We want a four-axis palletizing robot arm for bagging and carton lines. The people who stack there now can't keep up with the packers, and our customers want one machine that can serve two lines and two pallets from one spot. It has to carry 180 kg, gripper included, at a reach of 3,200 mm from the waist axis. Waist, shoulder and elbow should each reach 105°/s and the tool 260°/s. The waist must turn a full 180° either way, since the pallets are often behind the robot. Plan on 150 a year.

It gets bolted to a concrete floor with M20 anchors, and the part on the floor has to fit in 900 × 800 mm, plugs not counted. Keep the robot under 1,550 kg, because many sites only have a two-tonne truck. Grippers bolt to an ISO 9409-1-125-6-M10 face, and they need a 12 mm air hose and a small signal lead brought to them. The load must stay level to about 0.2° wherever the arm goes, or the top layers slide. Repeatability of ±0.5 mm is enough. Bag lines are dusty and get splashed, so IP54.

Drives and safety controls sit in a separate cabinet on 380 V three-phase; you only need to bring the leads to connectors on the robot. If somebody runs it into an end stop at full speed with a full load, I want to swap a few small parts and carry on, not replace the arm. The cables will wear out before the rest does, so they have to be renewable with the robot still on its anchors.

## Design

**What 180 kg does at the end of the arm**

The payload weighs 1,766 N. I split the reach into 280 mm from waist to shoulder, a lower arm of 1,325, a forearm of 1,370 and 270.5 from the wrist pivot to the tool axis: 3,245.5 mm in all. The wrist with its drive will come to about 47 kg. With the arm stretched out level, payload and wrist alone load the shoulder with 227 × 9.81 × 2.695 = 6,000 N m. The waist sees 180 × 3.2455² = 1,900 kg m² from the payload, and about 3,150 with the arm.

**Keeping the load level**

A fifth motor at the wrist could hold the tool level. It would put the tool's overhang on the elbow, 1,766 × 0.27 = 480 N m, and its own 19 kg, reducer included, would add 260. The elbow already holds about 3,300 N m, and the reducer I want there is rated 3,724, so that loses. Two parallelograms do it without a drive: a rear link from turntable to a rocker on the elbow axis, and a top link from rocker to wrist.

To stack high and pick low, the forearm swings from 20° above level to 105° below. I put the top link's pins 320 ahead of their axes and 243 up, which is 37° above level. The link then stays 17° from dead centre at the top of the swing and 38° at the bottom. At 20° up its lever is 402 × sin 17.2° = 119 mm, so the payload's overhang pulls it with 4.0 kN.

If the forearm runs on to 120° down, the link's pin line passes 156 mm from the elbow axis. A straight bar 64 deep would reach in to 124 mm and hit the lower arm's head, whose radius is 142. The bar is therefore cranked outward, and clears the head by 32.

**Where the elbow motor goes**

A motor at the shoulder, driving the forearm through a link, would keep weight off the elbow. But from folded, at −69°, to straight, at +90°, is 159°. That drive link would end 10.5° from dead centre, with 5.5 times its best force. I put motor and reducer on the elbow and accept their 76 kg there.

The forearm lies in the waist's middle plane and the lower arm 165 mm beside it. Shoulder and elbow are then one reducer each, whose own bearings carry the arm. The offset twists the lower arm by 1,766 × 0.165 = 290 N m.

**Drives**

At 3.2 m, 0.5 mm is half a minute of arc, which rules out ordinary planetary gearboxes. All four axes get cycloidal reducers. Waist, shoulder and elbow share one type of servo motor: 35 N m rated, 73 peak.

- Waist: 35.61 × 108/20 = 192:1. The reducer allows 3,136 N m rated and 7,840 peak, and the peak brings 3,150 kg m² to full speed in 0.74 s.
- Shoulder: 35 × 192.4 × 0.8 = 5,390 N m held, 11,200 peak. The reducer is rated 7,000.
- Elbow: 3,724 N m rated, against about 3,300.
- Tool: 600 N m rated. A 1.2 × 0.8 m layer of 180 kg has 31 kg m², and reaches 260°/s in about a quarter of a second.

The shoulder needs help. A counterweight giving 6 kN m at 0.6 m would weigh a tonne, which the mass limit forbids. I use three nested compression springs in a barrel on trunnions behind the shoulder, drawn by a rod on a 174 mm crank. They are 670 long free and 440 fitted, at about 90 N/mm: 21 kN upright, and some 36 kN with the arm 90° forward. There the lever is 173 mm, so they give about 6.2 kN m. The worst pose is 30° forward with the forearm level, where the lever is only 83 mm; about 4,400 N m is left for the motor.

**Castings**

At 150 a year a pattern pays for itself, and hollow shapes with bearing seats suit sand casting and milling better than welding. Base, turntable, rocker, rear link and balancer barrel are ductile iron. Lower arm, forearm, top link and wrist housing are A356 aluminium in temper T6. The elbow's spare 424 N m equals 32 kg at the wrist, and an iron forearm and wrist housing would use up more than that.

The lower arm is a box about 264 × 130 with 22 walls; the shoulder's peak torque stresses it to about 12 MPa. The forearm tapers from 344 to 116 high with 12 walls. An M16 head at full preload would press into aluminium at some 600 MPa, so hard steel rings lie under the screws of both reducers. In the turntable, a hollow beam ties the two walls that carry the trunnions, because whatever the far wall gives also tilts the tool.

Pins, shafts and tool flange are turned from 42CrMo4. Link pivots run on pairs of 30206 taper bearings, the wrist on 30208 and the rocker on 30214.

**A full half turn, and what happens past it**

A fixed stop has width, so it would cut the waist short of ±180°. A dog on the base swings 18° aside before the turntable's striker and then meets a buffer. At 105°/s the arm carries ½ × 3,150 × 1.83² = 5.3 kJ, and a steel tube is sized to take that by crushing 31 mm. Shoulder and elbow have slugs of soft aluminium. All of them screw out.

The levelling links get no hard stop, since its load would pass through them. A switch on the forearm stops the drives at 22° up; at the lower end only the controller holds the limit. At 125° down the top link strikes the lower arm's head, and if the link breaks there, the load tips. The limit is therefore 105° down, past which the tool face is under 275 mm from the floor anyway. A second switch must also stop the drives at 107°. The first one's post can't trip it, as it then stands behind the forearm's hub, so the switch's place, target and lead have still to be worked out; the run-on at both ends has to be tested with shoulder and elbow moving together.

**Leads**

Motor 1 stands beside the waist axis and drives a centre gear, which leaves room for a tube of 88 bore up the middle. The loom rises through it from a loose coil in the base; about 1.2 m of lead takes the twist. Further up it loops behind the joints from gland to gland, bending on at least 3.6 diameters. The coil's gland sits in a bulkhead that comes out through the rear hatch.

**Assembly and service**

The waist reducer goes into the turntable, then onto the base. Shoulder reducer, lower arm and motor 2 follow, then the forearm with its reducer, motor 3, the rocker, the wrist and the links. The loom is drawn in plug by plug before glands and clips close round it. The balancer goes on with the arm upright. Two jacking screws in its cover take the spring load off the crank pin, so that the pin slides in and out by hand.

**Check against the brief**

- 180 kg at 3,200 mm: met on reach, at 3,245.5, and on holding torque by estimate: 4,400 of 5,390 N m at the shoulder, 3,300 of 3,724 at the elbow.
- Speeds: to be tested. The large motors turn up to 3,370 rpm of their 4,500, but are rated at 2,000, so their torque at speed and their heating over a whole cycle are still to be shown. The packers' rate has to be asked of the buyer.
- Waist ±180°: met as drawn; with the dog aside, its horn stands 23 mm off the middle, and the striker's flank 20.
- Floor space: met, about 770 × 670 mm of 900 × 800. Eight 22 mm holes take the M20 anchors, whose pull in a crash is still to be worked out.
- Mass: met, 1,380 kg of 1,550; the stiffer linkage and fork must add less than 170.
- Tool face, air, signals and supply: met, with six M10 on 125, a 12 mm hose union and an 8-pole socket at the wrist, and two connectors at the base.
- Level to 0.2°: missed. Empty, I estimate up to 0.29° at the limits. With 180 kg the linkage gives 0.35° at full stretch and up to 0.66° with the forearm 20° up. The sag is elastic and repeats, but the tilt must come under 0.2° loaded and empty. The links themselves give only 0.22 mm on the top one's lever of 119 and 0.14 on the rear one's of 83, together 0.2°. So post, rocker and horn must be stiffened with them, about fourfold, as 0.66/0.2 = 3.3 leaves nothing spare, and their weight checked against the elbow's spare torque. The empty tilt needs a cure too; the wrist's 47 kg explain at most half of it, so the rest must be traced first.
- Repeatability and IP54: to be tested.
- Crash: to be tested. With the elbow folded, its buffer crushes 12 mm under the arm's 0.9 kJ, and about 18 with the ½ × 0.008 × 339² = 0.46 kJ of the motor's rotor. That swings the wrist 18 × 1,370/182 = 135 mm. From a stop at −75° it would hit the shoulder housing, 28 mm away; from the stop at −69° it has about 165, which leaves 30. If the motor keeps pushing, it adds up to 9,310 × 18/182 = 920 J, where those 30 mm allow 300, so the drive's trip delay must be worked out. The waist's tube takes its rotor's 0.5 kJ too, in 34 mm of 48; whether the shoulder's 4.2 kJ include a rotor must be checked.
- Leads renewable on the anchors: met; the glands split, and the 224 × 104 bulkhead passes the 336 × 128 hatch.

Other thin margins: the lower arm's fork at the crank pin swings by an estimated ±51 MPa, where the casting bears about 60. If it breaks, the arm loses its balancer, so the fork must be thickened until that swing is ±30 at most. Pressed solid, the springs would see up to 760 MPa, of at least 810 allowed. In service, with the coil's curvature counted as well, they swing from 460 upright to 790 at 90° forward, and their fatigue life at that has yet to be calculated.

The model that follows still lacks the second switch, the stiffer linkage, the cure for the empty tilt and the thicker fork. All four hold up its release.

design.py (build123d, millimetres) builds the pieces and their assembly, and ends with product, the parts list, where each made piece names the folder of its shop programs. Its other words: bodies: what moves as one, the first standing still; joins: how the copies of a body hold; joints: a tree, each at 0 in the pose drawn; loops: pins that close a linkage; couples: gears, screws, belts and cables; followers: pushed along until they touch; springs: their two ends; cables: drawn only; order: each copy with the way it comes from, and how far; show: about six seconds of the product at work; stands: false if it is held, hung or bolted down; mounted: what a wall, door or bench holds; pushed: stays until it is moved on; carries: the load of its use; yearly: how many are made in a year; spec: the ratings, loads, sizes and flows of such a product; drives: what moves each axis; tools: tool points with their payload; unit: two parts of one bought reducer or screw. Part 1 of 5:

FILE: design.py
"""Four-axis palletizing robot, 180 kg at 3245.5 mm, with the lower arm upright and the forearm level."""

import math
from functools import cache
from typing import NamedTuple

from build123d import *


# ---------------------------------------------------------------- axes
REACH = 3245.5
SHOULDER_X, SHOULDER_Z = 280, 700
LOWER_ARM = 1325
FOREARM = 1370
TOOL_AHEAD = REACH - SHOULDER_X - LOWER_ARM - FOREARM
REAR_PIN = (-376, 258)  # from axis 2 on the turntable, and from axis 3 on the rocker
FRONT_PIN = (320, 243)  # from axis 3 on the rocker, and from the wrist pivot on the horn
ELBOW_Z = SHOULDER_Z + LOWER_ARM
WRIST_X = SHOULDER_X + FOREARM
ANCHOR = (SHOULDER_X + REAR_PIN[0], SHOULDER_Z + REAR_PIN[1])

# Planes across the arm; the forearm and the tool lie at y = 0
MOTOR_2_Y, MOTOR_3_Y = -70, -58  # faces of motors 2 and 3
OUTPUT_Y = 105  # output faces of reducers 2 and 3
ARM_Y = 165  # middle of the lower arm and the balancer
ROCKER_Y, ROCKER_THICK = 271, 46

# ---------------------------------------------------------------- general
DRAFT = 1.5
LEAD_IN = 0.5
EDGE_BREAK, RIM_BREAK = 0.3, 0.5  # the programs take this off the cut edges that a hand meets, and off those between a cut face and a cast wall
RING_LEAD = (3, 20)  # long, degrees: the way into a bore for an O-ring or a seal, ISO 3601-2
PRESS, WIDE_PRESS = 0.05, 0.09  # over the diameter of pins and caps, and of caps over 100
FIT = 0.04  # under the diameter of a bore that takes a bearing's ring, a seal or a cap
GROUND_FIT = 0.02  # over the diameter of a ground seat, for a bearing's inner ring
SLIDE = 0.02  # play of a bearing's ring or a pin that goes in by hand
GAUGE = (6, 10)  # a reamed hole on each side of every axis takes a gauge with two pins, which sets its zero
SLIP, WIDE_SLIP = 0.04, 0.16  # off the diameter of a spigot, and of a turned one over 200; a reducer's bore is gauged, and set to H7 by the cutter's offset
COARSE = {3: 0.5, 4: 0.7, 5: 0.8, 6: 1, 8: 1.25, 10: 1.5, 12: 1.75, 16: 2, 20: 2.5}
CLEARANCE = {3: 3.4, 4: 4.5, 5: 5.5, 6: 6.6, 8: 9, 10: 11, 12: 13.5, 16: 17.5}
SCREW_HEAD = {3: (5.5, 2.5), 4: (7, 3), 5: (8.5, 4), 6: (10, 5), 8: (13, 6), 10: (16, 8), 12: (18, 10), 16: (24, 14)}  # ISO 4762: across, key
UP, DOWN, NEAR, FAR, AHEAD, BACK = (0, 0, 1), (0, 0, -1), (0, -1, 0), (0, 1, 0), (1, 0, 0), (-1, 0, 0)


class Motor(NamedTuple):
    """A servo motor; z = 0 is its mounting face, the shaft points to -z and the sockets to -y."""
    frame: float
    flange: float
    scallop: float
    long: float
    cap: float
    cap_long: float
    socket_z: float
    spigot: float
    circle: float
    screw: int
    shaft: float
    shaft_long: float
    key: tuple
    end_screw: int
    plugs: tuple


SMALL_PLUG, BIG_PLUG = (28, 23), (32, 28)  # across, thread
BIG_MOTOR = Motor(180, 15, 40, 263, 84, 50, 174, 114.3, 200, 12, 35, 79, (10, 8, 40), 8, (BIG_PLUG, SMALL_PLUG))
WRIST_MOTOR = Motor(130, 12, 27, 177, 90, 47, 111, 110, 145, 8, 22, 55, (6, 6, 28), 5, (SMALL_PLUG, SMALL_PLUG))
SOCKET, SOCKET_HIGH, PLUG_LONG = 39, 26, 25


class Reducer(NamedTuple):
    """A cycloidal reducer; z = 0 is its output face and +z points to the motor"""
    ratio: float
    carrier: float
    long: float
    bore: float
    case: float
    case_z: tuple
    flange: float
    flange_z: tuple
    sunk: float
    case_circle: float
    case_screw: int
    case_count: int
    circle: float
    screw: int
    angles: tuple
    dowel: int
    dowel_angle: float
    cranks: float
    sun: float
    planets_z: tuple
    motor_z: float


EVEN = tuple(range(15, 360, 30))
GROUPED = tuple(middle + 14 * (k - 2.5) for middle in (60, 180, 300) for k in range(6))
CROWDED = tuple(middle + 13 * (k - 3.5) for middle in (60, 180, 300) for k in range(8))
REDUCER_1 = Reducer(35.61, 330, 80, 132, 405, (8, 104), 405, (8, 104), 18, 370, 16, 12, 270, 16, EVEN, 12, 60, 224, 130, (84, 99), 251)
REDUCER_2 = Reducer(192.4, 300, 140, 56, 353, (11, 134), 395, (37, 65), 0, 374, 12, 28, 236, 16, GROUPED, 12, 120, 114, 32, (21, 33), OUTPUT_Y - MOTOR_2_Y)
REDUCER_3 = Reducer(185, 222, 129, 56, 260, (11, 129), 295, (37, 65), 0, 276, 10, 24, 184, 12, CROWDED, 10, 120, 90, 30, (10, 22), OUTPUT_Y - MOTOR_3_Y)
REDUCER_4 = Reducer(81, 132, 68, 35, 156, (4, 68), 186, (4, 44), 7, 171, 6, 16, 108, 8, EVEN, 6, 120, 52, 16, (6, 13), 98)
PILOT_LONG, HEAD_ROOM = 18, 4  # of a reducer's case; off its diameter beside the screws' heads
DOWEL_LONG, SLOT_PLAY = 24, 2  # by the last a dowel's slot is longer than wide
DOWEL_DEEP = DOWEL_LONG / 2 + 2
MOTOR_WALL, WRIST_WALL, MOTOR_THREAD = 30, 24, 18  # the motors' threads end in the wall, short of the grease


class Taper(NamedTuple):
    """A tapered roller bearing to ISO 355, with the DIN 472 circlip, DIN 3760 seal and lock nut of its pair"""
    bore: float
    outer: float
    wide: float
    cone: float
    cup: float
    roller: float
    rollers: int
    angle: float
    lean: float
    apex: float
    reach: float
    corners: tuple
    clip: float
    groove: float
    land: float
    seal: float
    nut: tuple
    pitch: float


LINK_BEARING = Taper(30, 62, 17.25, 16, 14, 7.5, 16, 13.856, 11.927, -100.123, 111.295, (1, 1), 2, 65, 45, 8, (45, 9), 1.5)  # 30206
WRIST_BEARING = Taper(40, 80, 19.75, 18, 16, 9.4, 17, 13.856, 11.992, -131.026, 144.387, (1.5, 1.5), 2.5, 83.5, 50, 8, (58, 11), 1.5)  # 30208
ROCKER_BEARING = Taper(70, 125, 26.25, 24, 21, 12.9, 20, 15.996, 14.144, -179.922, 199.5, (2, 1.5), 4, 114, 90, 12, (92, 15), 2)  # 30214, parted by a shoulder in place of a circlip
GROOVE_PLAY = 0.15

# ---------------------------------------------------------------- link pivots and caps
LINK_EYE_WIDE, LINK_GAP = 56, 3
PIN_SEAT, PIN_GRIP, PIN_HEAD, PIN_END = 35, 34, (46, 6), 59
PIN_WRENCH, SPACER_WALL = (32, 5), 3  # circle and size of the two holes in a pin's head; of the spacers between cones
LINK_PLANE = LINK_GAP + LINK_EYE_WIDE / 2  # from the face that carries a pin to the middle of the link
SPACER_LONG = LINK_PLANE - LINK_BEARING.clip / 2 - LINK_BEARING.wide
REAR_LINK_Y = ROCKER_Y + ROCKER_THICK / 2 + LINK_PLANE
TOP_LINK_Y = ROCKER_Y - ROCKER_THICK / 2 - LINK_PLANE
CAP_THICK, CAP_SPIGOT, CAP_WALL, CAP_PRY = 4, 6, 4, 1.5
SMALL_CAP, EYE_CAP, WRIST_CAP, TRUNNION_CAP = (90, 62), (102, 62), (122, 90), (144, 125)  # across, spigot
HUB_CAP, HUB_CIRCLE = (152, ROCKER_BEARING.outer), 138  # on the far side of the rocker, with its four screws
SMALL_CAP_BORE, WRIST_CAP_BORE, TRUNNION_CAP_BORE = SMALL_CAP[1] - FIT, WRIST_CAP[1] - FIT, TRUNNION_CAP[1] - FIT
GLAND, SMALL_GLAND = (63, 94, 78), (50, 80, 65)  # split cable glands: hole, flange, screw circle; a plug passes the open hole beside the other leads
GLAND_FLANGE, GLAND_SPIGOT, GLAND_WALL, GLAND_LIP, GLAND_THREAD = 6, 18, 4, 2, (5, 15)
COIL_D, TRUNK_D, BRANCH_D, PAIR_D = 52, 38, 30, 25  # across the bundles
CLIP_BAND, CLIP_FOOT, CLIP_REACH = 2.5, 2.2, 11  # the last from a bundle to its clip's screw
# The buffers crush, and are renewed after a crash. With 180 kg at full reach and 105 degrees a second, the waist's steel tube takes 5.3 kJ at 170 kN in 31 mm,
# the shoulder's slug of soft aluminium 4.2 kJ in 27 mm, and the elbow's 0.9 kJ in 12 mm
WAIST_BUFFER, SHOULDER_BUFFER, ELBOW_BUFFER = (48, 53), (34, 56), (26, 36)  # across, long
BUFFER_WALL, BUFFER_FLOOR, BUFFER_STUD, STUD_RELIEF = 4, 5, (12, 16), (9.5, 3)  # of the tube; thread and length; across, wide
PLUG_PORT, PLUG_SEAT = 10, 16  # DIN 908 M10 x 1
DRAIN, DRAIN_THREAD, DRAIN_RING = 8, (12, 1.5, 10), (12, 2)  # passage; DIN 906 M12 x 1.5 and its length; O-ring
AIR_THREAD, TOOL_THREAD, FITTING_LONG, FITTING_HEAD = 20, 16, 28, 12  # of the gripper's air fittings and its socket, 1.5 in pitch

# ---------------------------------------------------------------- base
FOOT_THICK, FOOT_RELIEF, FOOT_PADS = 46, 9, 150
FOOT_OUTLINE = [(262, 150, 15), (302, 150, 35), (302, 296, 75), (0, 348, 900), (-348, 290, 40)]  # the far half: x, y, radius
ANCHORS, ANCHOR_HOLE = [(222, 250), (264, 195), (-254, 248), (-200, 252)], 22  # for M20
DRUM_D, DRUM_TOP, DRUM_WALL, DECK_Z, DRUM_BLEND = 510, 226, 42, 183, 14
FRONT_PAD = (274, 150, 156)  # x, wide, top
BOX_OUTLINE = [(-256, 200, 28), (-357, 219, 28), (-466, 219, 28)]
BOX_TOP, BOX_EDGE, SADDLE_Z, SADDLE_R, WAIST_R = 228, 20, 150, 24, 70
HOOD, HATCH, BOX_ROOM = (390, 180), (336, 128), (356, 30, 186)  # wide, high; wide, floor, ceiling
HATCH_X, HATCH_Z, HATCH_FRAME, BOX_FRONT = -428, 116, 56, -280
STOP_BLOCK, STOP_SLANT = (-358, -275, 162, 308), 22  # x from and to, outer side, top; degrees of its inner face
DOG_X, DOG_Z, DOG_BOSS, DOG_SWING = -400, 230, 54, 18
DOG_TIP, DOG_HOOK, DOG_STEPS = (150, 23, 4), 12, [(0, 33), (45, 76), (120, 113)]  # from the pivot: x, y, radius; y at the horn's back; x and height of boss, bar and horn
DOG_PIN, DOG_THREAD, DOG_HEAD, DOG_WRENCH = (36, 28), (24, 2, 20), 6, (38, 6)  # across, and how deep it stands in the base; size, pitch, long; high; circle and size of two holes
DOG_BUFFER, DOG_LAND = (105, 71, 282), ((75, 105), (-45, 45))  # a buffer's seat, along and across the slant, and its z; radii and angles of the land that the dog slides on
WAIST_Z = 221  # output face of reducer 1
BASE_BORE = 170
WAIST_DRAIN, DRAIN_Z, WAIST_GAUGE = (0, 152), 203, (75, 205, 335)  # in the reducer's floor; degrees, z on drum and skirt
DUCT_WIDE, DUCT_WALL, DUCTS = 316, (-240, -220), [(30, 138), (40, 136)]  # x from and to; floor and ceiling on the box's side, and on the drum's
BULKHEAD, BULKHEAD_THICK, BULKHEAD_AT, MANHOLE = (224, 104), 6.35, (-40, 84), (184, 68)  # y, z; the opening that it shuts, through which a hand reaches the coil
BULKHEAD_SCREWS, BULKHEAD_GLAND = [(x, y) for x in (-103, 103) for y in (-24, 24)], (50, 0)
PLATE, PLATE_THICK = (380, 170), 7.94
GASKET, PLATE_SPACER = 6, (6.4, 10, 4)  # the foam is squeezed to the spacers' length
PLATE_SCREWS = [(x, y) for x in (-179, -60, 60, 179) for y in (-75, 75)]
CONNECTORS = [(-125, 130), (-55, 103)]  # x and hole centres of the bulkhead housings for power, size 24 B, and for signals, size 16 B
CONNECTOR_WIDE, CONNECTOR_CUT, CONNECTOR_HIGH = 32, (35, 18), 28  # hole centres across; the opening's width, and what it lacks in length
CONNECTOR_SEAL = (3, 1.6, 0.4)  # wide, its groove's depth
AIR_AT = (-15, -14)
BATTERY_AT, BATTERY_PEGS = (0, -22), (23.24, -6)
BATTERY_WINDOW, BATTERY_COVER, BATTERY_SCREW = (68, 30), (112, 50), 45
BOARD, BOARD_AT, BOARD_HOLES, BOARD_THICK, STANDOFF = (100, 80), (85, 0), (90, 70), 1.6, 10
EARTH_AT, BASE_EARTH, LUG_THICK, LUG_LONG = (0, -56), (BOX_FRONT, 110, 165), 1, 18  # on the plate, and in the box
FLOOR_COVER, FLOOR_CIRCLE, FLOOR_Z, FLOOR_DRAIN, SHEET = 484, 468, 12, 6, 2.66

# ---------------------------------------------------------------- turntable
TABLE_Z, TABLE_UNDER, TABLE_HALF, TABLE_BULGE = 392, 353, 240, 272
TABLE_PAD = (118, 200, 280, 322)  # x from, y from and to, underside
HORN_WAY, TABLE_CLAMP, BEAM_CLAMP = 298, (165, 225), (-70, 270)  # radius of the dog's way through the pads; the far rear clamp hole lies ahead of the beam
# The robot is lifted by three M20 swivel rings of 2 t: two in the table's near corners and one in the far wall's front edge. With the shoulder at 30 degrees and the elbow at -68
# its centre of gravity lies between them, and three upright slings from a spreader clear the arm
LIFT_THREAD, LIFT_Z = (20, 35), 795
CORE_SPLIT = 370  # the cores under and over the table meet here
SKIRT_D, SKIRT_Z = 490, 315
CASE_Z = WAIST_Z + REDUCER_1.case_z[1]
WALL_Y, WALL_BACK, WALL_TOP, WALL_RIM, WALL_RECESS, WALL_FRONT = (-58, 5), -233, 765, 32, 20, (178, 244)
WINDOW = (-135, 101, 614, 45)  # x from and to, top, radius
HOUSING_D, HOUSING_Y, COLLAR_D, COLLAR_BORE, COLLAR_Y, COLLAR_STEP = 500, (-25, 60), 304, 274, -104, 14
ZERO_MARK, MARK_TOP, MARK_LINE = (38, 30), 958, 3  # wide at its foot and on top
HOUSING_POCKETS, HOUSING_FLOOR, HOUSING_RIB, SKIRT_POCKETS, SKIRT_RIB = (210, 236), -8, 4, (178, 230), 12  # radii, y, degrees
LEG_POCKET = (44, (180, 428), -15)  # across, x and z, floor; it lies well back, as the leg's front carries the shoulder
BEAM_X, BEAM_TOP, BEAM_WALL = (-232, -100), (504, 464), 26  # back and front of the hollow beam under the balancer
BEAM_NOTCH, CRADLE_TOP, CRADLE_HOLLOW = (-150, 105, 30), 600, (328, 662)  # x, y and radius of its notch at the grease ports; its back wall rises round the barrel: across, z
WALL_CLAMPS = [(-125, 490), (-45, 490), (-85, 590), (-96, 830)]
SHOULDER_PORTS = [(-118, 0), (0, -118)]
TRUNNION_X, TRUNNION_BOSS, TRUNNION_SPAN, TRUNNION_LONG = -315, 150, 160, 77
POST_Y, POST_EYE = (REAR_LINK_Y + LINK_PLANE, REAR_LINK_Y + LINK_PLANE + ROCKER_THICK), 100
STOOL_NECK, STOOL_THICK, STOOL_WELL, STOOL_BORE = 94, 23, (150, 12), 66
MOTOR_1_Z = WAIST_Z + REDUCER_1.motor_z
STRIKER = (282, 40, 310)  # x, wide, underside
TAIL, TAIL_RAMP = (-324, 60, 347, 370), 30  # x, wide, z from and to; long
STOP_RADII, STOP_PAD = (204, 262), (75, 95)  # the lower arm's pad lies between these degrees about axis 2
STOP_R, STOP_Y, DOUBLER = 226, 80, (14, 20)  # of the buffers' axes; by so much an arm's wall is thicker under a stop, and so far round it
FORWARD_STOP, BACKWARD_STOP, STOP_RIM = (-51, -17), (176, 142), (-24, -64)  # degrees: the back of a lug, and the face of its buffer; where the forward lug's rim starts and runs out
MODULE, PINION_TEETH, WHEEL_TEETH, BACKLASH = 2.5, 20, 108, 0.12
GEAR_CENTRES = MODULE * (PINION_TEETH + WHEEL_TEETH) / 2
GEAR_ROOM, GEAR_CEILING, WHEEL_Z, WHEEL_WIDE, PINION_WIDE = 300, 360, 336, 20, 23
CENTRE_BEARING, CENTRE_KEY = (120, 150, 16), (8, 7, 22)  # 61824
PINION_NECK, PINION_SLEEVE, PINION_LONG, KEYWAY_LONG = (40, 50), 54, 130, 50
TUBE_D, TUBE_BORE, TUBE_FLANGE, TUBE_CIRCLE, TUBE_TOP, TUBE_SEAL = 100, 88, (150, 8), 134, 398, (120, 8)
SEAL_Z, SEAL_SHOULDER, BEARING_PLAY, LINER = 389, 106, 0.5, (80, 96, 4, 15)  # top of the tube's seal; over the centre bearing; bore, flange, its height, long
TUBE_BOSS, TUBE_ROOM, BOSS_TOP = 122, 402, 414  # it roofs the tube, and carries the gland that shuts it
LEADS = {"power 1": (14, -8, -15), "power 2": (14, 8, -15), "power 3": (14, -8.5, 1.5), "power 4": (11, 9, 0), "encoder 1": (8, -18.5, -7), "encoder 2": (8, 18.5, -7),
         "encoder 3": (8, 12.5, 12), "encoder 4": (8, 4.5, 19.5), "air": (12, -7, 16.5), "tool": (8, 2.5, 9.5), "switch": (5, 0.5, -6)}  # across, and x and y in the tube
GUIDE_WIDE, GUIDE_Y, GUIDE_HIGH, GUIDE_BEND = 186, (-62, 150), 46, 3
GUIDE_SCREWS, PAIR_SCREWS = [(x, 135) for x in (-72, 72)], [(x, 105) for x in (-57, 57)]
TRUNK_SCREW, TRUNK_SLANT, TABLE_EARTH = (0, 255), 30, (85, 188)  # the trunk's clip is turned by so many degrees toward axis 2

# ---------------------------------------------------------------- arms
ARM_DEEP, ARM_WALL, ARM_EDGE = 130, 22, 14
ARM_FOOT_D, ARM_HEAD_D, FOOT_CUP, HEAD_CUP, CUP_FLOOR = 315, 284, 268, 212, 27
ARM_REAR = [(-139, 1180, 600), (-98, 215, 40)]  # from the head down: across, up, radius
ARM_FRONT = [(166, 235, 600), (128, 1065, 1100), (143, 1185, 200)]
CORE_HOLES = [(22, 484), (1, 921)]
ELBOW_PAD, PAD_DIMPLE = [(-40, -201), (23, -201), (19, -164), (-21, -164)], (0, -175, 12)  # from axis 3; x, y, across
FOOT_RING, HEAD_RING, RING_THICK = (200, 266), (146, 206), 7.94  # bore and outside of the rings under the reducers' screws
ELBOW_DRAIN, ARM_EARTH = (66, 45), (-40, 30)  # radius, z; on the foot's floor
FOOT_CLIP, CLIP_PAD = (85, 75, 17), (24, 54)  # radius, degrees and z of the trunk's clip in the foot's cup; long, wide
ARM_OUTLET, OUTLET_SUNK = (139, -115), 5  # the gland's seat in the front edge, from axis 3
CRANK_R, CRANK_BOSS, FORK_GAP, CRANK_PIN_D, CRANK_ANGLE = 174, 82, 54, 40, 189.5
FORK_RADII, FORK_SWEEP = (110, 260), (158, 228)  # the fork's gap reaches as far as the rod's eye swings with a buffer crushed, and ends in half rounds
CRANK_FLANGE, CRANK_CIRCLE, CRANK_SUNK = (72, 8), 58, 2
JOURNAL_FLANGE, JOURNAL_THICK, JOURNAL_CIRCLE, JOURNAL_SEAT, JOURNAL_PILOT = 262, 18, 238, 4, 216

FOREARM_WIDE, FOREARM_WALL, FOREARM_EDGE = 130, 12, 14
FOREARM_CORNER = 6  # inside, so that the corners are little thicker than the wall, and freeze with it
HUB_D, HUB_FACE, FOREARM_EYE, EYE_WIDE = 344, 300, 116, 134
FOREARM_TOP, FOREARM_BELLY = 9000, 3850  # radii of its edges
FOREARM_PADS = [(273, 48, 30, 58, 36), (201, -48, 0, 32, 32), (651, 5, 90, 66, 34), (1037, 1, 0, 68, 36)]  # x, y, slant, long, wide
PAD_HIGH, BELLY_PAD = 3, (1090, 1220, 28)  # x from and to, half its width
FOREARM_CORES, FOREARM_INLET = [(520, 36), (800, 38), (1080, 27)], (620, 50)  # the inlet stays clear of the lower arm's sweep
MOTOR_OUTLET, WRIST_OUTLET, BELLY_SUNK = 225, (980, 30), 2  # below, to motor 3; on the far face
FOREARM_PORTS, FOREARM_DRAINS = [(0, -112), (0, 112)], (64, 150)  # radius and angle from the wrist pivot
ELBOW_STOPS, ELBOW_TOUCH = (-69, 112), (17, 83)  # the elbow's angles at which the lower arm's pad meets a buffer; how far along the pad's flank, and at which y
ELBOW_LUG, LUG_ROOTS = (56, 38), (FOREARM_WIDE / 2 - 1, 40)  # long, wide; y at which the front and the rear lug start
STOP_POST, POST_BOSS = (200, 63), 56  # radius and degrees on the rocker; across
POST_SEAT, POST_D, POST_END = 24, 31.75, 101  # diameters, the second of 1 1/4 in bar, and the y at which it ends
SWITCH_ANGLE, SWITCH, SWITCH_FLANGE, SWITCH_SCREW = 36, (18, 32, 30), 6, 17  # on the forearm; across, out of the wall and into it; thick; from its axis

ROCKER_EYE, ROCKER_HUB, ROCKER_HUB_LONG, ROCKER_SADDLE, ROCKER_WEB = 92, 190, 86, 680, 22
REAR_LINK_WIDE, REAR_LINK_BOW, REAR_LINK_EYE = 92, 114, 104
LINK_CLAMP_ANGLE, TOOLING_HOLE = 15, 7  # holes that hold the iron links on the table
TOP_LINK_DEEP, TOP_LINK_RISE, TOP_LINK_CRANK, TOP_LINK_EYE = 64, 82, 118, 92
LINK_THICK, LINK_RIM, LINK_WEB, LINK_EDGE = 46, 16, 24, 5

# ---------------------------------------------------------------- wrist, from its pivot
TUB_HALF, TUB_WALL, TUB_Z, TUB_FLOOR, TUB_START, TUB_EDGE = 118, 13, (-59, 23), -35, 66, 5
CHEEK_D, CHEEK_Y, CHEEK_RECESS = 124, 71, 20
HORN_EYE, HORN_Y, HORN_RIM, HORN_SLOPE = 94, 72, 11, 152
HORN_WALL, HORN_LEAN = 28, (66, 14)  # from this height, and by these degrees, its far side thickens toward the boss
HORN_INLET, AIR_OUTLET, TOOL_OUTLET = (130, 26), (130, 36), (130, -36)  # x, z in the horn; x, y in the tub's floor
FITTING_WELL = (64, 9)  # a well for the fingers under each fitting, and the floor that it leaves: the fitting stands 19 out of it
HORN_OUTLINE = [(0, 0, 0), (0, 52, 0), (160, 122, 500), (275, 232, 0), (358, 232, 0), (352, 170, 120), (398, 50, 0), (398, 0, 0)]
NOSE_D, NOSE_MARK, NOSE_BLEND = 195, 25, 12
WRIST_PAD = (178, -31, -30, 64, 32)
TOOL_Z = TUB_FLOOR - REDUCER_4.motor_z  # output face of reducer 4
TOOL_GUARD, TOOL_NECK, TOOL_FACE, TOOL_STEPS = 191, 150, 160, (13, 26, 42)
TOOL_FLAT = (77, -30)  # from the axis, degrees
TOOL_CIRCLE, TOOL_RECESS = 125, (80, 8)  # ISO 9409-1-125-6-M10
TUB_DRAINS, HORN_CLAMPS = [(150, -70), (150, 70), (100, 0)], [(230, 50), (320, 50), (290, 125)]
WRIST_SHOULDER, WRIST_SHAFT_FLANGE, WRIST_SHAFT_CIRCLE = 57, (78, 8), 64

# ---------------------------------------------------------------- balancer, along its axis from the trunnions
BARREL_D, BARREL_X, BARREL_WALL, BARREL_NOSE, BARREL_MOUTH = 304, (-197, 296), 20, (90, 314), 262
BARREL_EAR = (48, 160, 35, 24)  # x, y, radius, thick
COVER_THICK, COVER_EDGE, COVER_CIRCLE = 22, 10, 280
TRUNNION_PAD, TRUNNION_BODY, TRUNNION_FLANGE, TRUNNION_CIRCLE, TRUNNION_RECESS = 84, 70, (106, 10), 90, 26
TRUNNION_BEARING, TRUNNION_SUNK, TRUNNION_PLAY = (35, 55, 20, 25, 47), 1.5, 0.5  # GE 35 UK-2RS, which tilts as the far wall gives; of its outer ring; along each pin
ROD_D, ROD_TAIL, ROD_NOSE, ROD_BORE, ROD_BUSH, GUIDE_BUSH = 50, (45, 42), (36, 44), (29, 220), (55, 40), (28, 32, 30)
SEAT_X, SEAT_THICK, SEAT_D, SEAT_STEP, SEAT_HUB, SEAT_RECESS, ROD_NUT = -166, 15, 252, 6, 40, (76, 11), (65, 12)
SPRINGS, SPRING_FITTED, SPRING_FREE = [(25, 256, 7.25), (20, 198, 9.5), (15, 148, 13)], 440, 670  # wire, outside, active coils
SPRING_GRADE = "51CrV4 bar to EN 10089, coiled hot, quenched and tempered to 1450 MPa"
SPRING_END = SEAT_X + SPRING_FITTED
ROD_EYE, ROD_EYE_WIDE, ROD_EYE_LONG, EYE_BEARING = 82, 50, 102, (40, 62, 22, 28, 53)  # GE 40 UK-2RS: bore, outside, widths of outer and inner ring, ball
EYE_SHANK = 74  # wider than the rod's bush, so that it lands on the barrel's nose when the crank pin is out
GUIDE_BAR_LONG, COVER_BOSS, JACK_CIRCLE, MOUTH_DEEP = 230, (50, 16, 4), 150, 52
CRANK = (CRANK_R * math.cos(math.radians(CRANK_ANGLE)), CRANK_R * math.sin(math.radians(CRANK_ANGLE)))
PULL = math.hypot(SHOULDER_X + CRANK[0] - TRUNNION_X, CRANK[1])  # from the trunnions to the crank pin
DIP = math.degrees(math.asin(-CRANK[1] / PULL))
ROD_SHOULDER = PULL - ROD_EYE_LONG


# ================================================================ features
CUT, KEEP, ASIDE = Mode.SUBTRACT, Mode.INTERSECT, Mode.PRIVATE
LEAN = math.tan(math.radians(DRAFT))
FLIP = Rot(180, 0, 0)


def polar(radius, angle, about=(0, 0)):
    return about[0] + radius * math.cos(math.radians(angle)), about[1] + radius * math.sin(math.radians(angle))


def circle_of(across, count, first=None):
    """Evenly spaced places; the first lies half a step off the x axis unless it is given."""
    return [polar(across / 2, (180 / count if first is None else first) + 360 * k / count) for k in range(count)]


def belt(*wheels):
    """The face inside a belt laid anticlockwise round wheels (x, y, radius); a negative radius presses in from outside."""
    spans = []
    for (x0, y0, r0), (x1, y1, r1) in zip(wheels, wheels[1:] + wheels[:1]):
        normal = math.degrees(math.atan2(y1 - y0, x1 - x0) - math.acos(max(-1, min(1, (r0 - r1) / math.hypot(x1 - x0, y1 - y0)))))
        spans.append((Vector(polar(r0, normal, (x0, y0))), Vector(polar(r1, normal, (x1, y1))), normal))
    edges = []
    for (x, y, r), (_, comes, first), (goes, onward, last) in zip(wheels, spans[-1:] + spans, spans):
        sweep_angle = (last - first) % 360 if r > 0 else -((first - last) % 360)
        straight = (onward - goes).length > 0.05
        if r:
            edges.append(Edge.make_three_point_arc(comes, polar(r, first + sweep_angle / 2, (x, y)), goes if straight else onward))
        if straight:
            edges.append(Edge.make_line(goes, onward))
    return Face(Wire(edges))


def bends(*corners):
    """The wheels that round off the inner corners (x, y, radius) of a run of straight lines."""
    wheels = []
    for before, (x, y, r), after in zip(corners, corners[1:], corners[2:]):
        a, b = (Vector(x, y) - Vector(*before[:2])).normalized(), (Vector(*after[:2]) - Vector(x, y)).normalized()
        centre = Vector(x, y) + (b - a).normalized() * (r / math.sqrt((1 + a.dot(b)) / 2))
        wheels.append((centre.X, centre.Y, math.copysign(r, a.cross(b).Z)))
    return wheels


def outline(*corners):
    """The face inside a polygon whose corners (x, y, radius) are rounded."""
    if sum(a[0] * b[1] - a[1] * b[0] for a, b in zip(corners, corners[1:] + corners[:1])) < 0:
        corners = corners[::-1]
    return belt(*bends(corners[-1], *corners, corners[0]))


def both_sides(half):
    return outline(*half, *[(x, -y, r) for x, y, r in half[::-1]])


def oblong(x0, x1, y0, y1, radius=0):
    return outline((x0, y0, radius), (x1, y0, radius), (x1, y1, radius), (x0, y1, radius))


def centred(wide, high, radius=0, at=(0, 0)):
    return oblong(at[0] - wide / 2, at[0] + wide / 2, at[1] - high / 2, at[1] + high / 2, radius)


def round_face(across, at=(0, 0)):
    return Face(Wire.make_circle(across / 2, Plane((*at, 0))))


def oval(x, y, slant, long, wide):
    if long == wide:
        return round_face(wide, (x, y))
    return belt(*[(*polar(way * (long - wide) / 2, slant, (x, y)), wide / 2) for way in (-1, 1)])


def sector(radii, angles, about=(0, 0)):
    (inner, outer), (first, last) = radii, angles
    arcs = [Edge.make_three_point_arc(*[polar(r, a, about) for a in (first, (first + last) / 2, last)][::way]) for r, way in ((outer, 1), (inner, -1))]
    return Face(Wire([arcs[0], Edge.make_line(arcs[0] @ 1, arcs[1] @ 0), arcs[1], Edge.make_line(arcs[1] @ 1, arcs[0] @ 0)]))


def flank(a, b, radius):
    """The wheel that touches wheels a and b, on the way from a to b: it bulges, or is hollow if its radius is negative."""
    to_a, to_b, apart = abs(radius - a[2]), abs(radius - b[2]), math.dist(a[:2], b[:2])
    swing = math.degrees(math.acos((to_a**2 + apart**2 - to_b**2) / (2 * to_a * apart)))
    return (*polar(to_a, math.degrees(math.atan2(b[1] - a[1], b[0] - a[0])) + math.copysign(swing, radius), a), radius)


def slimmer(wheels, by):
    return [(x, y, r - by) for x, y, r in wheels]


def prism(face, start, end, along=Axis.Z, edge=0, taper=0):
    """A face drawn out from start to end. Along Y it is drawn as (x, z), along X as (y, z). edge rounds the end; taper is draft."""
    plane, way = (Plane.XY, 1) if along == Axis.Z else (Plane.XZ, -1) if along == Axis.Y else (Plane.YZ, 1)
    sketch = face.moved(plane.offset(way * start).location)
    heading = along.direction * math.copysign(1, end - start)
    with BuildPart() as solid:
        extrude(sketch, abs(end - start), dir=heading)
        if taper:
            draft(solid.faces().sort_by(along)[1:-1], Plane(sketch.center(), z_dir=heading), taper)
        if edge:
            fillet(solid.faces().sort_by(along)[-(end > start)].edges(), edge)
    return solid.part


def drafted(face, low, high, edge=0, parting=0, along=Axis.Z):
    """A face drawn out to both sides of a mould's parting, with draft."""
    with BuildPart() as solid:
        add(prism(face, parting, high, along, edge, DRAFT))
        add(prism(face, parting, low, along, edge, DRAFT))
    return solid.part


def disc(across, start, end, at=(0, 0), along=Axis.Z):
    return prism(round_face(across, at), start, end, along)


def turned(*profile):
    """A solid of revolution about Z from corners (diameter, z); a third number is the corner's chamfer."""
    corners = [Vector(p[0] / 2, 0, p[1]) for p in profile]
    points = []
    for k, (corner, given) in enumerate(zip(corners, profile)):
        beside = (corners[k - 1], corners[(k + 1) % len(corners)])
        points += [corner + (p - corner).normalized() * given[2] for p in beside] if len(given) > 2 else [corner]
    with BuildPart() as solid:
        revolve(Face(Wire.make_polygon(points)), Axis.Z)
    return solid.part


def ring(bore, across, start, end):
    return turned((bore, start), (across, start), (across, end), (bore, end))


def frame(at, toward):
    """A place whose z axis points that way."""
    return Plane(at, z_dir=toward).location


def spot(place, *at):
    return [round(v, 3) for v in (place * Pos(*at or (0, 0, 0))).position]


def looks(place, way=1):
    return [round(way * v, 5) for v in Plane(place).z_dir]


def on_draft(at, looks, pull, run):
    """The place on a drafted wall that stands at a point and looks that way, so far along the pull."""
    at, looks, pull = Vector(at), Vector(looks), Vector(pull)
    normal = (looks + pull * LEAN).normalized()
    return Plane(at + (pull - looks * LEAN) * run, x_dir=pull.cross(looks), z_dir=normal).location


class Holes(NamedTuple):
    """Like holes, from their mouths along one way. kind: drilled, flat (a counterbore or spot face), reamed or tapped."""
    name: str
    mouths: list
    along: tuple
    d: float
    depth: float
    kind: str = "drilled"
    fine: float = 0

    @property
    def pitch(self):
        return self.fine or COARSE[self.d]

    @property
    def drill(self):
        """Diameter and full depth of the drill that goes first."""
        if self.kind == "tapped":
            return round(self.d - self.pitch + 0.01, 1), self.depth + 3 * self.pitch
        return (self.d - (0.2 if self.d < 13 else 0.5), self.depth + 0.6) if self.kind == "reamed" else (self.d, self.depth)


def level(places, z):
    return [(x, y, z) for x, y in places]


def upright(places, y, about=(0, 0)):
    return [(about[0] + x, y, about[1] + z) for x, z in places]


def hole_at(name, place, *sizes):
    """A hole that goes in against a place's z axis."""
    return Holes(name, [tuple(place.position)], tuple(-Plane(place).z_dir), *sizes)


def radial(name, radius, angle, z, *sizes, about=(0, 0)):
    """A hole that points at the axis of a round wall."""
    return Holes(name, [(*polar(radius, angle, about), z)], (*polar(-1, angle), 0), *sizes)


def drain_port(radius, angle, z, to, about=(0, 0)):
    """The passage from a round wall to a radius inside it, and the thread for its plug."""
    d, pitch, long = DRAIN_THREAD
    return [radial("drain passage", radius, angle, z, d - pitch, radius - to, about=about), radial("drain thread", radius, angle, z, d, long + 3, "tapped", pitch, about=about)]


def cut_holes(*patterns):
    for holes in patterns:
        d, deep = holes.drill
        point = [(d, holes.depth), (d, deep)] if d != holes.d else []
        tool = turned((0, -1), (holes.d, -1), (holes.d, holes.depth), *point, (0, deep + (holes.kind != "flat" and d <= 25) * d / 2 / math.tan(math.radians(59))))
        with Locations(*[frame(mouth, holes.along) for mouth in holes.mouths]):
            add(tool, mode=CUT)


def seat(across, mouth, floor, at=(0, 0), along=Axis.Z, lead=(LEAD_IN, 45)):
    """The room of a bored seat, with its lead-in."""
    way, wide = math.copysign(1, floor - mouth), across + 2 * lead[0] * math.tan(math.radians(lead[1]))
    room = turned((0, -5), (wide, -5), (wide, 0), (across, lead[0]), (across, abs(floor - mouth)), (0, abs(floor - mouth)))
    return room.moved(frame((at[0], mouth, at[1]) if along == Axis.Y else (*at, mouth), along.direction * way))


def clip_groove(bearing, middle, at=(0, 0)):
    half = (bearing.clip + GROOVE_PLAY) / 2
    return disc(bearing.groove, middle - half, middle + half, at)


def gland_threads(name, size, place):
    return Holes(name + " threads", [spot(place, *at) for at in circle_of(size[2], 4)], tuple(-Plane(place).z_dir), *GLAND_THREAD, "tapped")


def gland_holes(name, size, place, wall, sunk=0):
    """The hole and threads for a gland, and its seat if that is sunk in the wall."""
    mouth = place * Pos(0, 0, sunk)
    return [*[hole_at(name + " seat", mouth, size[1] + 2, sunk, "flat")] * bool(sunk), hole_at(name, mouth, size[0], wall, "flat"), gland_threads(name, size, place)]


def buffer_thread(name, place):
    return hole_at(name + " buffer thread", place, BUFFER_STUD[0], BUFFER_STUD[1] + 3, "tapped")


def output_places(reducer, turn=0):
    """The bolts of a reducer's output face, and its dowel."""
    return [polar(reducer.circle / 2, a + turn) for a in reducer.angles], [polar(reducer.circle / 2, reducer.dowel_angle + turn)]


def dowel_slot(reducer, about=(0, 0), turn=0):
    """The slot for a reducer's dowel: x, y, slant, long, wide. It points at the axis, so the pilot centres and the dowel only clocks"""
    slant, wide = reducer.dowel_angle + turn, reducer.dowel + SLIP
    return *polar(reducer.circle / 2, slant, about), slant, wide + SLOT_PLAY, wide


def case_places(reducer):
    return circle_of(reducer.case_circle, reducer.case_count)


def motor_places(motor):
    return circle_of(motor.circle, 4)


# ================================================================ base
PLATE_PLANE = Plane((HATCH_X - PLATE_SPACER[2], 0, HATCH_Z), x_dir=NEAR, z_dir=BACK)
ON_BULKHEAD = Plane((DUCT_WALL[0] - PLATE_SPACER[2], *BULKHEAD_AT), x_dir=NEAR, z_dir=BACK).location
DECK_SEAT = DECK_Z + 2
STOP_X, STOP_SIDE = polar(DOG_BUFFER[1], STOP_SLANT + 90, polar(DOG_BUFFER[0], STOP_SLANT, (DOG_X, 0)))
WAIST_STOPS = [on_draft((STOP_X, way * STOP_SIDE, BOX_TOP - 10), (*polar(1, way * (STOP_SLANT - 90)), 0), UP, DOG_BUFFER[2] - BOX_TOP + 10) for way in (-1, 1)]


def drum_radius(z):
    return DRUM_D / 2 - (z - FOOT_RELIEF) * LEAN


BASE_HOLES = {h.name: h for h in [
    Holes("anchor holes", level([(x, way * y) for x, y in ANCHORS for way in (-1, 1)], FOOT_THICK), DOWN, ANCHOR_HOLE, FOOT_THICK + 4),
    Holes("bolt holes", level(output_places(REDUCER_1)[0], WAIST_Z), DOWN, CLEARANCE[REDUCER_1.screw], WAIST_Z - DECK_Z + 2),
    Holes("spot faces", level(output_places(REDUCER_1)[0], DECK_Z), UP, 30, DECK_SEAT - DECK_Z, "flat"),
    Holes("dog thread", [(DOG_X, 0, DOG_Z - DOG_PIN[1])], DOWN, DOG_THREAD[0], DOG_THREAD[2] + 7, "tapped", DOG_THREAD[1]),
    *map(buffer_thread, ("near", "far"), WAIST_STOPS),
    Holes("drain hole", level([WAIST_DRAIN], WAIST_Z), DOWN, DRAIN, WAIST_Z - DRAIN_Z),
    *drain_port(drum_radius(DRAIN_Z), 90, DRAIN_Z, WAIST_DRAIN[1] - 2),
    radial("gauge hole", drum_radius(WAIST_GAUGE[1]), *WAIST_GAUGE[:2], *GAUGE, "reamed"),
    Holes("floor threads", level(circle_of(FLOOR_CIRCLE, 6), FLOOR_Z), UP, 5, 12, "tapped"),
    Holes("plate threads", [(HATCH_X, -x, HATCH_Z + y) for x, y in PLATE_SCREWS], AHEAD, 6, 13, "tapped"),
    Holes("bulkhead threads", [spot(ON_BULKHEAD, *at, -PLATE_SPACER[2]) for at in BULKHEAD_SCREWS], AHEAD, 6, 12, "tapped"),
    Holes("earth thread", [BASE_EARTH], AHEAD, 6, 9, "tapped"),
]}


def base_wall():
    """Plan of the drum, with its front pad and the waist that joins it to the connector box."""
    drum, (pad_x, pad_wide, _), (box_x, box_y, r) = (0, 0, DRUM_D / 2), FRONT_PAD, BOX_OUTLINE[0]
    far = [(pad_x - 10, pad_wide / 2 - 10, 10), drum, (box_x - r - 3, box_y - r + 2, r)]
    far = [far[0], flank(far[0], drum, -30), drum, flank(drum, far[2], -WAIST_R), far[2]]
    return belt(*far, *[(x, -y, radius) for x, y, radius in far[::-1]])

@cache
def base_body(stock=0):
    x0, x1, outer, top = STOP_BLOCK
    block = [*[(x, STOP_SIDE + (x - STOP_X) * math.tan(math.radians(STOP_SLANT))) for x in (x0, x1)], (x1, outer), (x0, outer)]
    (box_x, _, _), _, (rear, box_y, _) = BOX_OUTLINE
    foot, shoulder = both_sides(FOOT_OUTLINE), SADDLE_Z + SADDLE_R + 4
    inside = DRUM_D - 2 * shoulder * LEAN - 6
    with BuildPart() as base:
        add(prism(foot, FOOT_RELIEF, FOOT_THICK, edge=8, taper=DRAFT))
        add(prism(base_wall(), FOOT_RELIEF, shoulder, taper=DRAFT))
        fillet([e for e in base.edges().filter_by_position(Axis.Z, FOOT_THICK - 0.1, FOOT_THICK + 0.1) if base_wall().distance_to(e @ 0.5 - (0, 0, FOOT_THICK)) < 0.1], DRUM_BLEND)
        # saddle between drum and box, and the step over the front pad
        with BuildPart(mode=ASIDE) as saddle:
            revolve(oblong(inside / 2, DRUM_D, SADDLE_Z, top, SADDLE_R).moved(Plane.XZ.location), Axis.Z)
            add(prism(outline((box_x - 8, top, 0), (box_x - 8, SADDLE_Z - 1, SADDLE_R), (0, SADDLE_Z - 1, 0), (DRUM_D, FRONT_PAD[2], 0), (DRUM_D, top, 0)), -DRUM_D, DRUM_D, Axis.Y), mode=KEEP)
        add(saddle.part, mode=CUT)
        add(prism(round_face(DRUM_D), FOOT_RELIEF, DRUM_TOP, edge=3, taper=DRAFT))
        add(prism(both_sides([*BOX_OUTLINE[:2], (rear - 40, box_y, BOX_OUTLINE[2][2])]), FOOT_RELIEF, BOX_TOP, edge=BOX_EDGE, taper=DRAFT))
        add(prism(outline((rear, 0, 0), (rear + BOX_TOP * LEAN, BOX_TOP, BOX_EDGE - 6), (rear + 30, BOX_TOP + 1, 0), (rear - 100, top, 0), (rear - 100, 0, 0)), -DRUM_D, DRUM_D, Axis.Y), mode=CUT)
        for way in (-1, 1):
            add(prism(outline(*[(x, way * y, 6) for x, y in block]), BOX_TOP - 10, top, edge=3, taper=DRAFT))
        for rest in (round_face(DOG_BOSS, (DOG_X, 0)), sector(*DOG_LAND, (DOG_X, 0))):
            add(prism(rest, BOX_TOP - 10, DOG_Z + stock, taper=DRAFT))
        with BuildPart(mode=ASIDE) as pads:
            add(prism(foot, FOOT_RELIEF, -stock, taper=DRAFT))
            add(prism(outline((-FOOT_PADS - 6, -9, 0), (FOOT_PADS + 6, -9, 0), (FOOT_PADS, FOOT_RELIEF + 1, 0), (-FOOT_PADS, FOOT_RELIEF + 1, 0)), -DRUM_D, DRUM_D, Axis.Y), mode=CUT)
        add(pads.part)
    return base.part


@cache
def base_room():
    """The inside of the drum, the cable duct with the wall that takes the bulkhead, and the connector box"""
    with BuildPart() as room:
        add(prism(round_face(DRUM_D - 2 * DRUM_WALL), -30, DECK_Z, edge=15, taper=DRAFT))
        add(prism(round_face(BASE_BORE), DECK_Z - 1, DRUM_TOP + 30, taper=DRAFT))
        for duct, ends in zip(DUCTS, ((HATCH_X + HATCH_FRAME, DUCT_WALL[0]), (DUCT_WALL[1], 0))):
            add(prism(oblong(-DUCT_WIDE / 2, DUCT_WIDE / 2, *duct, 16), *ends, Axis.X))
        add(prism(centred(*MANHOLE, 12, BULKHEAD_AT), *DUCT_WALL, Axis.X))
        add(prism(oblong(-BOX_ROOM[0] / 2, BOX_ROOM[0] / 2, *BOX_ROOM[1:], 15), HATCH_X + HATCH_FRAME, BOX_FRONT, Axis.X))
        add(prism(centred(*HATCH, 12, (0, HATCH_Z)), HATCH_X, HATCH_X + HATCH_FRAME, Axis.X))
        add(prism(centred(*HOOD, 10, (0, HATCH_Z)), BOX_OUTLINE[2][0] - 40, HATCH_X, Axis.X))
    return room.part


def make_base():
    with BuildPart() as base:
        add(base_body())
        add(base_room(), mode=CUT)
        add(seat(REDUCER_1.carrier, DRUM_TOP, WAIST_Z), mode=CUT)
        add(prism(oval(*dowel_slot(REDUCER_1)), WAIST_Z + 1, WAIST_Z - DOWEL_DEEP), mode=CUT)
        add(seat(DOG_PIN[0], DOG_Z, DOG_Z - DOG_PIN[1], (DOG_X, 0)), mode=CUT)
        add(disc(FLOOR_COVER + 2, -1, FLOOR_Z), mode=CUT)
        cut_holes(*BASE_HOLES.values())
    return base.part


# ================================================================ turntable
SHOULDER = (SHOULDER_X, SHOULDER_Z)
STOOL = (0, -GEAR_CENTRES)
FLANGE_Y = OUTPUT_Y - REDUCER_2.flange_z[1]  # seats of the case flanges of reducers 2 and 3
TRUNNION = (TRUNNION_X, SHOULDER_Z)
TRUNNION_SEAT = TRUNNION_SPAN + TRUNNION_LONG - TRUNNION_RECESS
WAIST_PORTS = [polar(GEAR_ROOM / 2 - 20, a) for a in (146, 164)]
TABLE_CLAMPS = [BEAM_CLAMP if sx < 0 < sy else (sx * TABLE_CLAMP[0], sy * TABLE_CLAMP[1]) for sx in (-1, 1) for sy in (-1, 1)]
PARTING_Y, FAR_WALL = WALL_Y[1], (POST_Y[0] + 2, POST_Y[1] - 2)  # the mould parts at the near wall's far face, and the far wall lies on a core
RELIEF_Z = GEAR_CEILING + CENTRE_BEARING[2] + 2
LUG_SEAT = SHOULDER_BUFFER[1] - (STOP_Y - PARTING_Y) * LEAN  # from a buffer's face to its seat, in the parting


def stop_lug(radii, back, face):
    """A lug about axis 2, from its back to the seat of its buffer."""
    room = oblong(0, HOUSING_D, -LUG_SEAT, LUG_SEAT).moved(Pos(*SHOULDER) * Rot(0, 0, face))
    return (sector(radii, sorted((back, face)), SHOULDER) - room).face()


def stop_seat(back, face):
    """The place of a shoulder buffer."""
    looks = face + math.copysign(90, face - back)
    (x, z), (dx, dz) = polar(-LUG_SEAT, looks, polar(STOP_R, face, SHOULDER)), polar(1, looks)
    return on_draft((x, PARTING_Y, z), (dx, 0, dz), FAR, STOP_Y - PARTING_Y)


def far_wall():
    """Side view of the far wall, with the post for the rear link."""
    foot = TABLE_UNDER + 5
    return belt((*ANCHOR, POST_EYE / 2 - 1), (ANCHOR[0] - 77, WALL_TOP - 4, 0), (WALL_BACK, WALL_TOP - 4, 0), (WALL_BACK, foot, 0), (15, foot, 0), (ANCHOR[0] + 64, WALL_TOP, 0))


def lifting_seat():
    """The place of the swivel ring on the far wall's front edge."""
    edge = far_wall().edges().sort_by_distance((ANCHOR[0] + POST_EYE, LIFT_Z))[0]
    low, high = edge.vertices().sort_by(Axis.Y)
    up = (high.center() - low.center()).normalized()
    return on_draft((low.X + (LIFT_Z - low.Y) * up.X / up.Y, FAR_WALL[0], LIFT_Z), (up.Y, 0, -up.X), FAR, (FAR_WALL[1] - FAR_WALL[0]) / 2)


SHOULDER_STOPS = [stop_seat(*FORWARD_STOP), stop_seat(*BACKWARD_STOP)]
TURNTABLE_HOLES = {h.name: h for h in [
    Holes("waist threads", level(case_places(REDUCER_1), CASE_Z), UP, REDUCER_1.case_screw, 36, "tapped"),
    Holes("shoulder threads", upright(case_places(REDUCER_2), FLANGE_Y, SHOULDER), NEAR, REDUCER_2.case_screw, 25, "tapped"),
    Holes("motor 1 threads", level([(x, y + STOOL[1]) for x, y in motor_places(BIG_MOTOR)], MOTOR_1_Z), DOWN, BIG_MOTOR.screw, STOOL_THICK + 4, "tapped"),
    Holes("motor 2 threads", upright(motor_places(BIG_MOTOR), MOTOR_2_Y, SHOULDER), FAR, BIG_MOTOR.screw, MOTOR_THREAD, "tapped"),
    Holes("near trunnion threads", upright(circle_of(TRUNNION_CIRCLE, 4), ARM_Y - TRUNNION_SEAT, TRUNNION), FAR, 8, 18, "tapped"),
    Holes("far trunnion threads", upright(circle_of(TRUNNION_CIRCLE, 4), ARM_Y + TRUNNION_SEAT, TRUNNION), NEAR, 8, 18, "tapped"),
    Holes("guide threads", level([*GUIDE_SCREWS, *PAIR_SCREWS, TRUNK_SCREW, TABLE_EARTH], TABLE_Z), DOWN, 6, 12, "tapped"),
    gland_threads("gland", GLAND, frame((0, 0, TUBE_ROOM), DOWN)),
    Holes("clamp holes", level(TABLE_CLAMPS, TABLE_Z), DOWN, CLEARANCE[10], TABLE_Z - TABLE_UNDER + 2),
    Holes("lifting threads", level(TABLE_CLAMPS[::2], TABLE_Z), DOWN, LIFT_THREAD[0], TABLE_Z - TABLE_UNDER + 6, "tapped"),
    hole_at("far lifting thread", lifting_seat(), *LIFT_THREAD, "tapped"),
    Holes("shoulder ports", upright(SHOULDER_PORTS, MOTOR_2_Y, SHOULDER), FAR, PLUG_PORT, MOTOR_WALL + 2, "tapped", 1),
    Holes("tooling holes", upright(WALL_CLAMPS, POST_Y[0] + 2), FAR, CLEARANCE[10], ROCKER_THICK),
    Holes("port seats", level(WAIST_PORTS, TABLE_Z), DOWN, PLUG_SEAT, 2, "flat"),
    Holes("grease ports", level(WAIST_PORTS, TABLE_Z - 2), DOWN, PLUG_PORT, TABLE_Z - GEAR_CEILING, "tapped", 1),
    *map(buffer_thread, ("forward", "backward"), SHOULDER_STOPS),
    radial("waist gauge hole", SKIRT_D / 2 - (TABLE_UNDER - WAIST_GAUGE[2]) * LEAN, WAIST_GAUGE[0], WAIST_GAUGE[2], *GAUGE, "reamed"),
    Holes("shoulder gauge hole", [(SHOULDER_X, HOUSING_Y[1] - 10, MARK_TOP)], DOWN, GAUGE[0], GAUGE[1] + 1, "reamed"),
]}


def pocket(radii, angles, mouth, floor, about=(0, 0), along=Axis.Z):
    """A cored pocket between two ribs."""
    face = sector(radii, angles, about)
    with BuildPart() as room:
        add(prism(face.fillet_2d(8, face.vertices()), mouth, floor, along, taper=DRAFT))
        chamfer(room.faces().sort_by(along)[-(floor > mouth)].edges(), 3)
    return room.part


def leg_pocket():
    across, at, floor = LEG_POCKET
    return prism(round_face(across, at), HOUSING_Y[1] + 1, floor, Axis.Y, 12, DRAFT)


def table_beam():
    """It ties the far wall to the near one, so that the balancer's pull doesn't twist the table and move the rear link's post. Its core comes in through the notch"""
    (back, front), (high, low), (notch_x, notch_y, notch_r) = BEAM_X, BEAM_TOP, BEAM_NOTCH
    ends, root, fall = (PARTING_Y - 1, FAR_WALL[0] + 1), TABLE_Z - 5, BEAM_WALL * (high - low) / (front - back)
    section = outline((back, root, 0), (front + 8, root, 0), (front + 8, TABLE_Z, 0), (front, TABLE_Z, 8), (front, low, 10), (back, high, 0))
    hollow = outline((back + BEAM_WALL, TABLE_Z, 8), (front - BEAM_WALL, TABLE_Z, 8), (front - BEAM_WALL, low + fall - BEAM_WALL, 8), (back + BEAM_WALL, high - fall - BEAM_WALL, 8))
    with BuildPart() as beam:
        add(prism(oblong(*ends, root, CRADLE_TOP), back, back + BEAM_WALL, Axis.X))
        add(disc(CRADLE_HOLLOW[0], back - 1, front, (ARM_Y, CRADLE_HOLLOW[1]), Axis.X), mode=CUT)
        add(prism(section, *ends, Axis.Y))
        add(prism(hollow, PARTING_Y, FAR_WALL[0], Axis.Y), mode=CUT)
        add(prism(oblong(notch_x, 0, -notch_y, notch_y, notch_r), root, high), mode=CUT)
    return beam.part


def trunnion_bracket():
    """Side view of the ear that carries a trunnion."""
    top = SHOULDER_Z + TRUNNION_BOSS / 2 - 1
    return belt((*TRUNNION, TRUNNION_BOSS / 2 - 1), (WALL_BACK + 10, 512, 0), (WALL_BACK + WALL_RIM - 4, 512, 0), (WALL_BACK + WALL_RIM - 4, WALL_TOP - 4, 0), (WALL_BACK - 4, top, 0))
